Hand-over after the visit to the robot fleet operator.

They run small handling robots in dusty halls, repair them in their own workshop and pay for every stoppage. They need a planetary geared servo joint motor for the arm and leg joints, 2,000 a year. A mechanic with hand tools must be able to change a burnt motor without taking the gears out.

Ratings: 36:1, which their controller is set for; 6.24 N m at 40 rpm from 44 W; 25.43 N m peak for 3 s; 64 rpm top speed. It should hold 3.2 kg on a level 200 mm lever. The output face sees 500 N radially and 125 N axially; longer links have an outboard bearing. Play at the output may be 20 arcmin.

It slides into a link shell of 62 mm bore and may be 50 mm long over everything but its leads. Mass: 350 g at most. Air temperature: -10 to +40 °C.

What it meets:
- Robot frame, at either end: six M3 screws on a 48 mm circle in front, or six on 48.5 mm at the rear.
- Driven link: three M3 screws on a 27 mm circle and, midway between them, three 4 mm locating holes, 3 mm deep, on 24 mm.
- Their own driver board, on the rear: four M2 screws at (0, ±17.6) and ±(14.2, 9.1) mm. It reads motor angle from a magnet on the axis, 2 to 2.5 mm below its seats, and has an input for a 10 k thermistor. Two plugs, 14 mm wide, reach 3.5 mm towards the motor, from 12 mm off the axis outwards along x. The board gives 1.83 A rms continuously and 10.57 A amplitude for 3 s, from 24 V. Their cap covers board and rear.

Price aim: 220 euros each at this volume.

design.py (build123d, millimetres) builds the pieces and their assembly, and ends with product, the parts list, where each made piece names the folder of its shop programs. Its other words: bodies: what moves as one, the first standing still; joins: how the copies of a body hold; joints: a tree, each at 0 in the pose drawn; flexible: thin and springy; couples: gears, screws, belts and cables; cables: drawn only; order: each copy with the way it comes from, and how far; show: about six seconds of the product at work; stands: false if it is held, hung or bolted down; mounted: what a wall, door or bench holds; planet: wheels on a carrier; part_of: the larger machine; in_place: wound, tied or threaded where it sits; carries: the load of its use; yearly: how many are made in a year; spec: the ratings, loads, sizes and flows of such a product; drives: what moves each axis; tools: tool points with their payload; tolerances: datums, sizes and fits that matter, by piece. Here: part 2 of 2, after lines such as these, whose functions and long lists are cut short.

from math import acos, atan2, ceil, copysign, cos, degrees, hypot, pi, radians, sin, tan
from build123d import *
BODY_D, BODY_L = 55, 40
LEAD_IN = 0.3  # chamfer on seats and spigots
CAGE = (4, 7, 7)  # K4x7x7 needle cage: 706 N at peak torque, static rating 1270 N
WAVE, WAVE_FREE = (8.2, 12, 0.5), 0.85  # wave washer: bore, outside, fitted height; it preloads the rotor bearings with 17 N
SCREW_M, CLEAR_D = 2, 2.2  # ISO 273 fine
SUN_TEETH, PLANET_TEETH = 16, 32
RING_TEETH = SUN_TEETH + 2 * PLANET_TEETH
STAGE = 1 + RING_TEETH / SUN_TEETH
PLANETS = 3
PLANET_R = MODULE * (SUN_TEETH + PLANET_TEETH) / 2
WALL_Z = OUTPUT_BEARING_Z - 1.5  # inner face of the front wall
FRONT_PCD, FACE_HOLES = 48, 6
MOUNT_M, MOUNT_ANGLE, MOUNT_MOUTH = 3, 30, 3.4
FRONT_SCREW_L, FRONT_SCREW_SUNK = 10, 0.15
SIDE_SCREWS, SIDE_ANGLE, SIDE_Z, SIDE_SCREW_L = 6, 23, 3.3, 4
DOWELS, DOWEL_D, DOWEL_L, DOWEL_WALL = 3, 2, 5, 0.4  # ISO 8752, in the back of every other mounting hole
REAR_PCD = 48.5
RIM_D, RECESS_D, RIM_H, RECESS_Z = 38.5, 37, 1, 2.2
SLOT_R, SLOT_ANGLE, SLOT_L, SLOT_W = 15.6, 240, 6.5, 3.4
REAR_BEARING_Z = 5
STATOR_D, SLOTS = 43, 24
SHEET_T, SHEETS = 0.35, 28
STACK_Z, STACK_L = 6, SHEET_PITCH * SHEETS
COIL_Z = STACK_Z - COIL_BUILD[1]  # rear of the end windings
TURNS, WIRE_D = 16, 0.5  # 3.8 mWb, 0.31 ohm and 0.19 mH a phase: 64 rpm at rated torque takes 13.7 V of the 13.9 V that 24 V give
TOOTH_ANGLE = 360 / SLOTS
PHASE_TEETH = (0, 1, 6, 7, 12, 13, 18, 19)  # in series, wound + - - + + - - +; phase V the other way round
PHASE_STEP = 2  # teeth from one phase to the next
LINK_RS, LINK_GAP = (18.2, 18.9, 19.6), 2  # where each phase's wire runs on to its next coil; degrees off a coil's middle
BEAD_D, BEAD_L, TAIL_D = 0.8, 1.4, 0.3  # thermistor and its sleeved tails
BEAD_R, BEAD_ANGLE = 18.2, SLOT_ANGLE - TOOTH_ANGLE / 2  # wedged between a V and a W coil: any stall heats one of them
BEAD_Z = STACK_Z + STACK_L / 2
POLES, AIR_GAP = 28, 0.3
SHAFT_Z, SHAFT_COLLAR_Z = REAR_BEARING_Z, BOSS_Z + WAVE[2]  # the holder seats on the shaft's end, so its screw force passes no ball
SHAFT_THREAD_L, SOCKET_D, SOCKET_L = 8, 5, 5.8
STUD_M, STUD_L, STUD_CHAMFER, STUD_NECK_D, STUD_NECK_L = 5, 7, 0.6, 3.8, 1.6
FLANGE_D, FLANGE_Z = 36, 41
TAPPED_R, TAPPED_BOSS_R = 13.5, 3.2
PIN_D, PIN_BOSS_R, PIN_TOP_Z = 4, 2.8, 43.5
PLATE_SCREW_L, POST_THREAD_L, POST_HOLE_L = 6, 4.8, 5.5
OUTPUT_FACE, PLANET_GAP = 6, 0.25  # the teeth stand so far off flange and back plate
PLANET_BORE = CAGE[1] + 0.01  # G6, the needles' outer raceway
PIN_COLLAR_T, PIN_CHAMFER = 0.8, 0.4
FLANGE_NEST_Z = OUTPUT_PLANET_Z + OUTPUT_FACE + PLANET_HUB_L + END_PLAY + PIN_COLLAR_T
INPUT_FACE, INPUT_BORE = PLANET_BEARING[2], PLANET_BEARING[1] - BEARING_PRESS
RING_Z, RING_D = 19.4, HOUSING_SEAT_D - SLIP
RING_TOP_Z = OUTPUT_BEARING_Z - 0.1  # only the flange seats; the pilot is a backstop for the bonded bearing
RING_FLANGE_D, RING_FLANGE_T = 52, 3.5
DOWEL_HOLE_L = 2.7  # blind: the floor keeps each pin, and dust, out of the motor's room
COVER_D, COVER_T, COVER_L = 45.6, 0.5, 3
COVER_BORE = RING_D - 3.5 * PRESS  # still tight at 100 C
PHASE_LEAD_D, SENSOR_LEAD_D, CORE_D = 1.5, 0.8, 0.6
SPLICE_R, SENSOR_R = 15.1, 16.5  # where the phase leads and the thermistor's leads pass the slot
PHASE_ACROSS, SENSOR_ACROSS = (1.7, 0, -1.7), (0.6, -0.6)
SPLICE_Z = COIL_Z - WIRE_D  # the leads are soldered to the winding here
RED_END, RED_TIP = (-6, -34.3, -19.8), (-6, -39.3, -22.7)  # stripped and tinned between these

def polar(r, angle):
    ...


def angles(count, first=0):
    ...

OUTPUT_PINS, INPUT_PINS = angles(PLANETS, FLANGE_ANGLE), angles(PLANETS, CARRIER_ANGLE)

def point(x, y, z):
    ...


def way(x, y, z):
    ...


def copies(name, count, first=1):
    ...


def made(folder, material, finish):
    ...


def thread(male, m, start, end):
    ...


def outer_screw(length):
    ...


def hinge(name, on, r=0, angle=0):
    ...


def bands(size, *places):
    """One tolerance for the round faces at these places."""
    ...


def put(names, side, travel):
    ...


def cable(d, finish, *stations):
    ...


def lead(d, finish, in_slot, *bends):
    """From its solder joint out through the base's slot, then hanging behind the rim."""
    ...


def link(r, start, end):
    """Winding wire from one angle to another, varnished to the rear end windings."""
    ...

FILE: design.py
def winding():
    """Each phase runs from its lead through eight coils; the three ends meet in the star point."""
    phases = [[SLOT_ANGLE + TOOTH_ANGLE * (side * PHASE_STEP + tooth) for tooth in PHASE_TEETH] for side in (1, 0, -1)]
    tails = [link(SPLICE_R, SLOT_ANGLE + degrees(across / SPLICE_R), coils[0] - LINK_GAP) for across, coils in zip(PHASE_ACROSS, phases)]
    series = [link(r, a + LINK_GAP, b - LINK_GAP) for r, coils in zip(LINK_RS, phases) for a, b in zip(coils, coils[1:])]
    u_end, v_end, w_end = (coils[-1] + LINK_GAP for coils in phases)
    return [*tails, *series, link(SPLICE_R, u_end, v_end), link(SPLICE_R, w_end, v_end)]


def bead_tail(out, across):
    """From the thermistor back between the two coils, then under the end windings to its lead; out sets the two tails side by side."""
    r, level, splice = BEAD_R + out, (COIL_Z + SPLICE_Z) / 2, SLOT_ANGLE + degrees(across / SENSOR_R)
    return cable(TAIL_D, "amber plastic", ((*polar(r, BEAD_ANGLE), BEAD_Z - BEAD_L / 2), (0, 0, -1)), ((*polar(r, BEAD_ANGLE), STACK_Z), (0, 0, -1)),
                 ((*polar(SENSOR_R, splice), level), (*polar(1, splice + 160), 0)))


FRONT, REAR = [-1, 0, 0], [1, 0, 0]
ALUMINIUM, GEAR_STEEL, ALLOY_STEEL = "aluminium 6061-T6", "case-hardening steel 16MnCr5", "alloy steel 42CrMo4"
CORE_STEEL = "electrical steel M270-35A"
LAMINATIONS, COILS, MAGNETS = copies("Stator lamination", SHEETS), copies("Stator coil", SLOTS), copies("Rotor magnet", POLES)
EACH_PLANET = range(1, PLANETS + 1)
U, V, W = ((SPLICE_R, across, SPLICE_Z) for across in PHASE_ACROSS)
SENSE, SENSE_RETURN = ((SENSOR_R, across, SPLICE_Z) for across in SENSOR_ACROSS)

product = {
    "name": "Planetary joint actuator 55 x 40, 36:1",
    "yearly": 2000,
    "pieces": {
        "Housing": made("housing", ALUMINIUM, "black anodised"),
        "Base": made("base", ALUMINIUM, "black anodised"),
        "Output flange": made("output_flange", "aluminium 7075-T6", "aluminium"),
        "Ring gear": made("ring_gear", ALLOY_STEEL, "steel"),
        "Gear cover": made("gear_cover", ALUMINIUM, "aluminium"),
        "Input sun": made("input_sun", GEAR_STEEL, "steel"),
        "Output sun": made("output_sun", GEAR_STEEL, "steel"),
        "Input planet": made("input_planet", GEAR_STEEL, "steel"),
        "Output planet": made("output_planet", GEAR_STEEL, "steel"),
        "Input carrier": made("input_carrier", ALLOY_STEEL, "steel"),
        "Planet pin": made("planet_pin", GEAR_STEEL, "steel"),
        "Drive pin": made("drive_pin", GEAR_STEEL, "steel"),
        "Back plate": made("back_plate", ALLOY_STEEL, "steel"),
        "Rotor shaft": {**made("rotor_shaft", ALLOY_STEEL, "steel"), "threads": [thread(False, STUD_M, SHAFT_Z, SHAFT_Z + SHAFT_THREAD_L)]},
        "Rotor disc": made("rotor_disc", ALUMINIUM, "aluminium"),
        "Rotor ring": made("rotor_ring", "mild steel S235", "zinc steel"),
        "Magnet holder": {**made("magnet_holder", "brass C360", "brass"),
                          "threads": [thread(True, STUD_M, REAR_BEARING_Z + STUD_NECK_L, REAR_BEARING_Z + STUD_L)]},
        "Stator lamination": made("stator_lamination", CORE_STEEL, "steel"),
        "Retaining ring": {**made("retaining_ring", "spring steel", "steel"), "flexible": True},
        # Powder and wire are bought: the maker coats the bonded stack, then winds and varnishes the coils on it
        "Slot insulation": {"bought": "insulating epoxy resin, coating powder of class F", "material": "epoxy", "finish": "green plastic", "grams": 1.4},
        "Stator coil": {"bought": f"enamelled copper wire {WIRE_D} mm, class H, for a motor coil of {TURNS} turns", "material": "copper", "finish": "copper", "grams": 0.75},
        "Thermistor": {"bought": "NTC thermistor 10k, glass bead 0.8 mm with sleeved tails", "material": "glass", "finish": "black plastic", "grams": 0.003},
        "Lead potting": {"bought": "black epoxy potting resin", "material": "epoxy", "finish": "black plastic", "grams": 0.03},
        "Rotor magnet": {"bought": "NdFeB arc magnet N45SH 10 x 4 x 1.5", "material": "neodymium", "finish": "nickel", "grams": 0.45},  # north and south in turn
        "Encoder magnet": {"bought": "MAGNET 10x2", "finish": "nickel"},  # magnetised across its diameter
        "Output bearing outer ring": {"bought": "ball bearing 6707-2RS 35x44x5", "material": "steel", "finish": "black", "grams": 10},
        "Output bearing inner ring": {"bought": "ball bearing 6707-2RS 35x44x5", "material": "steel", "finish": "steel", "grams": 5},
        "Rotor bearing outer ring": {"bought": "BEARING 688"},
        "Rotor bearing inner ring": {"bought": "BEARING 688"},
        "Pilot bearing outer ring": {"bought": "ball bearing MR83-ZZ 3x8x3", "material": "steel", "finish": "steel", "grams": 0.5},
        "Pilot bearing inner ring": {"bought": "ball bearing MR83-ZZ 3x8x3", "material": "steel", "finish": "steel", "grams": 0.2},
        "Planet bearing outer ring": {"bought": "ball bearing MR93 3x9x2.5, open, clearance MC5", "material": "steel", "finish": "steel", "grams": 0.55},
        "Planet bearing inner ring": {"bought": "ball bearing MR93 3x9x2.5, open, clearance MC5", "material": "steel", "finish": "steel", "grams": 0.2},
        "Needle cage": {"bought": "needle roller and cage assembly K4x7x7-TV", "material": "hardened steel", "finish": "steel", "grams": 0.5},
        "Wave washer": {"bought": f"wave spring washer {WAVE[0]}x{WAVE[1]}x0.15, free height {WAVE_FREE}", "material": "spring steel", "finish": "steel", "grams": 0.07},
        "Dowel": {"bought": f"slotted spring pin ISO 8752 {DOWEL_D}x{DOWEL_L}", "material": "spring steel", "finish": "steel"},
        "Plate dowel": {"bought": "slotted spring pin ISO 8752 3x8", "material": "spring steel", "finish": "steel"},
        "Input shim": {"bought": "shim washer DIN 988 3x6x0.2", "material": "spring steel", "finish": "steel"},
        "Front screw": outer_screw(FRONT_SCREW_L),
        "Side screw": outer_screw(SIDE_SCREW_L),
        "Plate screw": {"bought": f"ISO10642 M{SCREW_M}x{PLATE_SCREW_L}"},
    },
    "bodies": {
        "frame": ["Housing-1", "Base-1", "Ring gear-1"],
        "output": ["Output flange-1", "Back plate-1", "Output bearing inner ring-1", "Retaining ring-1", "Pilot bearing outer ring-1",
                   *copies("Plate screw", PLANETS), *copies("Plate dowel", PLANETS), *copies("Drive pin", PLANETS), *copies("Needle cage", PLANETS)],
        "carrier": ["Input carrier-1", "Output sun-1", "Pilot bearing inner ring-1", *copies("Planet pin", PLANETS), *copies("Input shim", PLANETS),
                    *copies("Planet bearing inner ring", PLANETS)],
        "rotor": ["Rotor shaft-1", "Rotor disc-1", "Rotor ring-1", "Input sun-1", "Magnet holder-1", "Encoder magnet-1",
                  "Wave washer-1", *copies("Rotor bearing inner ring", 2), *MAGNETS],
        **{f"output planet {k}": [f"Output planet-{k}"] for k in EACH_PLANET},
        **{f"input planet {k}": [f"Input planet-{k}", f"Planet bearing outer ring-{k}"] for k in EACH_PLANET},
    },
    "joins": [
        *[[name, other, "press"] for name in copies("Dowel", DOWELS) for other in ("Ring gear-1", "Housing-1")],
        ["Gear cover-1", "Ring gear-1", "press"],
        *[[name, "Base-1", "press"] for name in copies("Rotor bearing outer ring", 2)],
        *[[name, other, "glue"] for name, other in zip(LAMINATIONS, LAMINATIONS[1:])],  # with bonding varnish, baked under pressure
        [LAMINATIONS[0], "Base-1", "glue"],  # the whole stack is bonded to the boss
        ["Slot insulation-1", LAMINATIONS[0], "glue"],  # fused on to the whole stack
        *[[name, "Slot insulation-1", "glue"] for name in COILS],  # wound tight and varnished
        *[["Thermistor-1", COILS[int(BEAD_ANGLE / TOOTH_ANGLE) + k], "glue"] for k in (0, 1)],
        ["Lead potting-1", "Base-1", "glue"],
        # These three seats have a straight knurl, drawn plain
        ["Rotor disc-1", "Rotor shaft-1", "press"],
        ["Rotor ring-1", "Rotor disc-1", "press"],
        ["Input sun-1", "Rotor shaft-1", "press"],
        *[[name, "Rotor ring-1", "glue"] for name in MAGNETS],
        ["Encoder magnet-1", "Magnet holder-1", "glue"],
        ["Output sun-1", "Input carrier-1", "press"],
        ["Output sun-1", "Pilot bearing inner ring-1", "press"],  # the ring is backed through the flange's bore meanwhile
        *[[name, "Input carrier-1", "press"] for name in copies("Planet pin", PLANETS)],
        *[[f"Planet bearing outer ring-{k}", f"Input planet-{k}", "press"] for k in EACH_PLANET],
        *[[name, "Output flange-1", "press"] for name in copies("Drive pin", PLANETS) + copies("Plate dowel", PLANETS)],
        *[[name, "Back plate-1", "press"] for name in copies("Plate dowel", PLANETS)],
        # Retaining compound; each ring is pushed against its shoulder while it cures
        ["Output bearing inner ring-1", "Output flange-1", "glue"],
        ["Output bearing outer ring-1", "Housing-1", "glue"],
        ["Pilot bearing outer ring-1", "Output flange-1", "glue"],
        ["Retaining ring-1", "Output flange-1", "snap"],
        ["Magnet holder-1", "Rotor shaft-1", "glue"],
        *[[name, "Ring gear-1", "glue"] for name in copies("Front screw", FACE_HOLES)],
        *[[name, "Base-1", "glue"] for name in copies("Side screw", SIDE_SCREWS)],
        *[[name, "Output flange-1", "glue"] for name in copies("Plate screw", PLANETS)],
    ],
    "tolerances": {
        # Only their press fits hold the gear cover off the rotor, and each input planet on its bearing
        "Ring gear": {**bands("js7", (RING_D / 2, 0, RING_Z + COVER_L / 2)),
                      "datums": [[RING_FLANGE_D / 2 - 2 * LEAD_IN, 0, WALL_Z], [RING_D / 2, 0, (WALL_Z + RING_TOP_Z) / 2],
                                 [*polar(FRONT_PCD / 2, MOUNT_ANGLE), WALL_Z - DOWEL_HOLE_L / 2]]},  # flange, pilot, spring pin hole
        "Gear cover": bands("JS7", (COVER_BORE / 2, 0, COVER_L / 2)),
        "Input planet": bands([-0.006, 0.003], (INPUT_BORE / 2, 0, INPUT_FACE / 2)),  # N6 for the bearing
        # Play of the drive pins and of their needles is backlash at the output
        "Drive pin": bands("js6", (PIN_D / 2, 0, PIN_D / 2), (PIN_D / 2, 0, -PIN_COLLAR_T - CAGE[2] / 2)),
        "Output flange": bands("JS7", *[(*polar(PLANET_R, a), FLANGE_NEST_Z + PIN_D / 2) for a in angles(PLANETS)]),
        "Output planet": bands("JS6", (PLANET_BORE / 2, 0, OUTPUT_FACE / 2)),
    },
    "joints": [
        hinge("output", "frame"), hinge("rotor", "frame"),
        hinge("carrier", "frame"),  # its planets centre it in the ring, and its pilot bearing sits in the output
        *[hinge(f"output planet {k}", "output", PLANET_R, a) for k, a in zip(EACH_PLANET, OUTPUT_PINS)],
        *[hinge(f"input planet {k}", "carrier", PLANET_R, a) for k, a in zip(EACH_PLANET, INPUT_PINS)],
    ],
    "couples": [
        *[{"follows": f"output planet {k}", "drive": "output", "ratio": -RING_TEETH / PLANET_TEETH, "between": [f"Output planet-{k}", "Ring gear-1"], "planet": True} for k in EACH_PLANET],
        {"follows": "carrier", "drive": "output", "ratio": STAGE, "between": ["Output sun-1", "Output planet-1"], "planet": True},
        *[{"follows": f"input planet {k}", "drive": "carrier", "ratio": -RING_TEETH / PLANET_TEETH, "between": [f"Input planet-{k}", "Ring gear-1"], "planet": True} for k in EACH_PLANET],
        {"follows": "rotor", "drive": "carrier", "ratio": STAGE, "between": ["Input sun-1", "Input planet-1"], "planet": True},
    ],
    "drives": [{"joint": "output", "by": [COILS[0], MAGNETS[0]], "rated": 6.28, "peak": 25.43, "speed": 384, "brake": False}],  # 6.28 holds 3.2 kg on 200 mm; 6.24 at 40 rpm
    # It is rated in torque, with 500 N radial and 125 N axial at the flange; a link that overhangs further has a bearing of its own.
    "tools": [{"on": "Output flange-1", "at": point(0, 0, FLANGE_Z), "payload_kg": 3.2}],
    # Supply: 24 V from the host robot, through its stop button, to an outside three-phase driver; 1.83 A rated, 10.57 A peak.
    # Motor: phases U (red), V (white) and W (black), 22 AWG, from that driver to the star-connected coils.
    # 1.83 A rms gives 0.21 N m at the rotor, and the driver's limit of 10.57 A amplitude 0.79 N m, which it allows for 3 s.
    # Thermistor: the thin red and grey leads, 30 AWG, to the driver's 3.3 V input, under 1 mA; it trips at 120 C.
    # Encoder: the magnet is read by the driver's 14 bit chip and needs no lead. There is no brake.
    "cables": [
        lead(PHASE_LEAD_D, "#b5362a plastic", U, ((-6, -19, -11), (0, -1, -0.9)), (RED_END, (0, -1, -0.35))),
        cable(CORE_D, "tin", (RED_END, (0, -1, -0.35)), (RED_TIP, (0, -1, -0.8))),  # the other four end likewise
        lead(PHASE_LEAD_D, "white plastic", V, ((-7.5, -18, -13), (0, -1, -1)), ((-7.5, -36.4, -24.6), (0, -1, -0.6))),
        lead(PHASE_LEAD_D, "black plastic", W, ((-9, -17, -15), (0, -1, -1)), ((-9, -33.3, -26.6), (0, -1, -0.7))),
        lead(SENSOR_LEAD_D, "#c8504a plastic", SENSE, ((-8.5, -21, -14), (0, -1, -1)), ((-9.5, -37.4, -25.6), (0, -1, -0.6))),
        lead(SENSOR_LEAD_D, "light grey plastic", SENSE_RETURN, ((-9.5, -21, -14.6), (0, -1, -1)), ((-10.5, -37.4, -26.4), (0, -1, -0.6))),
        *[bead_tail(out, across) for out, across in zip((TAIL_D / 2, -TAIL_D / 2), SENSOR_ACROSS)],
        *winding(),
    ],
    "order": [
        {"group": "stator", "steps": [
            {"put": LAMINATIONS[:1]},
            *[put(name, FRONT, 5) for name in LAMINATIONS[1:]],
            {"put": ["Slot insulation-1"], "in_place": "poured"},
            *[{"put": COILS[k::2], "in_place": "wound"} for k in (0, 1)],
            put("Thermistor-1", REAR, 10)]},
        {"group": "rotor", "steps": [
            {"put": ["Rotor shaft-1"]},
            put("Rotor disc-1", FRONT, 10),
            put("Input sun-1", FRONT, 10),
            put("Rotor ring-1", REAR, 20),
            put(MAGNETS[::2], REAR, 20),  # north poles, each into its gap in the comb
            put(MAGNETS[1::2], REAR, 20),
            put("Wave washer-1", REAR, 15)]},
        {"group": "motor", "steps": [
            {"put": ["Base-1"]},
            put(["Rotor bearing outer ring-1", "Rotor bearing inner ring-1"], REAR, 15),
            put(["Rotor bearing outer ring-2", "Rotor bearing inner ring-2"], FRONT, 10),
            put("@stator", FRONT, 20),
            {"put": ["Lead potting-1"], "in_place": "poured"},
            put("@rotor", FRONT, 20),
            put("Magnet holder-1", REAR, 15),
            put("Encoder magnet-1", REAR, 10)]},
        *[{"group": f"input planet {k}", "steps": [
            {"put": [f"Input planet-{k}"]},
            put([f"Planet bearing outer ring-{k}", f"Planet bearing inner ring-{k}"], FRONT, 5),
            put(f"Planet pin-{k}", REAR, 10),
            put(f"Input shim-{k}", FRONT, 5)]} for k in EACH_PLANET],
        {"group": "carrier", "steps": [
            {"put": ["Input carrier-1"]},
            put("Output sun-1", FRONT, 10),
            *[put(f"@input planet {k}", REAR, 5) for k in EACH_PLANET]]},
        {"group": "output", "steps": [
            {"put": ["Output flange-1"]},
            put(["Pilot bearing outer ring-1", "Pilot bearing inner ring-1"], FRONT, 10),
            put(copies("Drive pin", PLANETS), REAR, 20),
            put(["Output bearing outer ring-1", "Output bearing inner ring-1"], REAR, 20),
            put("Retaining ring-1", REAR, 15),
            put(copies("Needle cage", PLANETS), REAR, 10),
            put(copies("Output planet", PLANETS), REAR, 10),
            put("Back plate-1", REAR, 5),
            put(copies("Plate screw", PLANETS), REAR, 10),
            put(copies("Plate dowel", PLANETS), REAR, 10)]},
        {"group": "ring", "steps": [{"put": ["Ring gear-1"]}, put(copies("Dowel", DOWELS), FRONT, 10)]},
        {"put": ["Housing-1"]},
        put("@output", REAR, 45),
        put("@ring", REAR, 40),  # turned in mesh until the pins' chamfers find their holes, then pressed home
        put(copies("Front screw", FACE_HOLES), FRONT, 15),
        put("@carrier", REAR, 40),  # with 1.5 g of grease on both stages, which isn't drawn
        put("Gear cover-1", REAR, 25),
        put("@motor", REAR, 30),
        *[put(name, way(*polar(1, a), 0), 8) for name, a in zip(copies("Side screw", SIDE_SCREWS), angles(SIDE_SCREWS, SIDE_ANGLE))],
    ],
    "show": [{"move": {"output": 360}, "seconds": 2.5}, {"move": {"output": 240}, "seconds": 1.2}, {"move": {"output": 0}, "seconds": 2.3}],
    "carries": [{"on": ["Output flange-1"], "newtons": 500}],
    "spec": {
        "grams": 300, "size": [PIN_TOP_Z + RIM_H, BODY_D, BODY_D], "volts": 24, "watts": 44,
        "loads": [{"joint": "output", "newton_metres": 25.43}, {"on": "Output flange-1", "newtons": 125, "way": FRONT, "at": point(0, 0, FLANGE_Z)}],
        "mates": [["Housing-1", f"PCD {FRONT_PCD}"], ["Base-1", f"PCD {REAR_PCD}"], ["Output flange-1", f"PCD {2 * TAPPED_R:g}"]],
    },
    "stands": False,  # it is bolted by either face
    "mounted": ["Housing-1"],
    "part_of": "robot arm or leg",
}
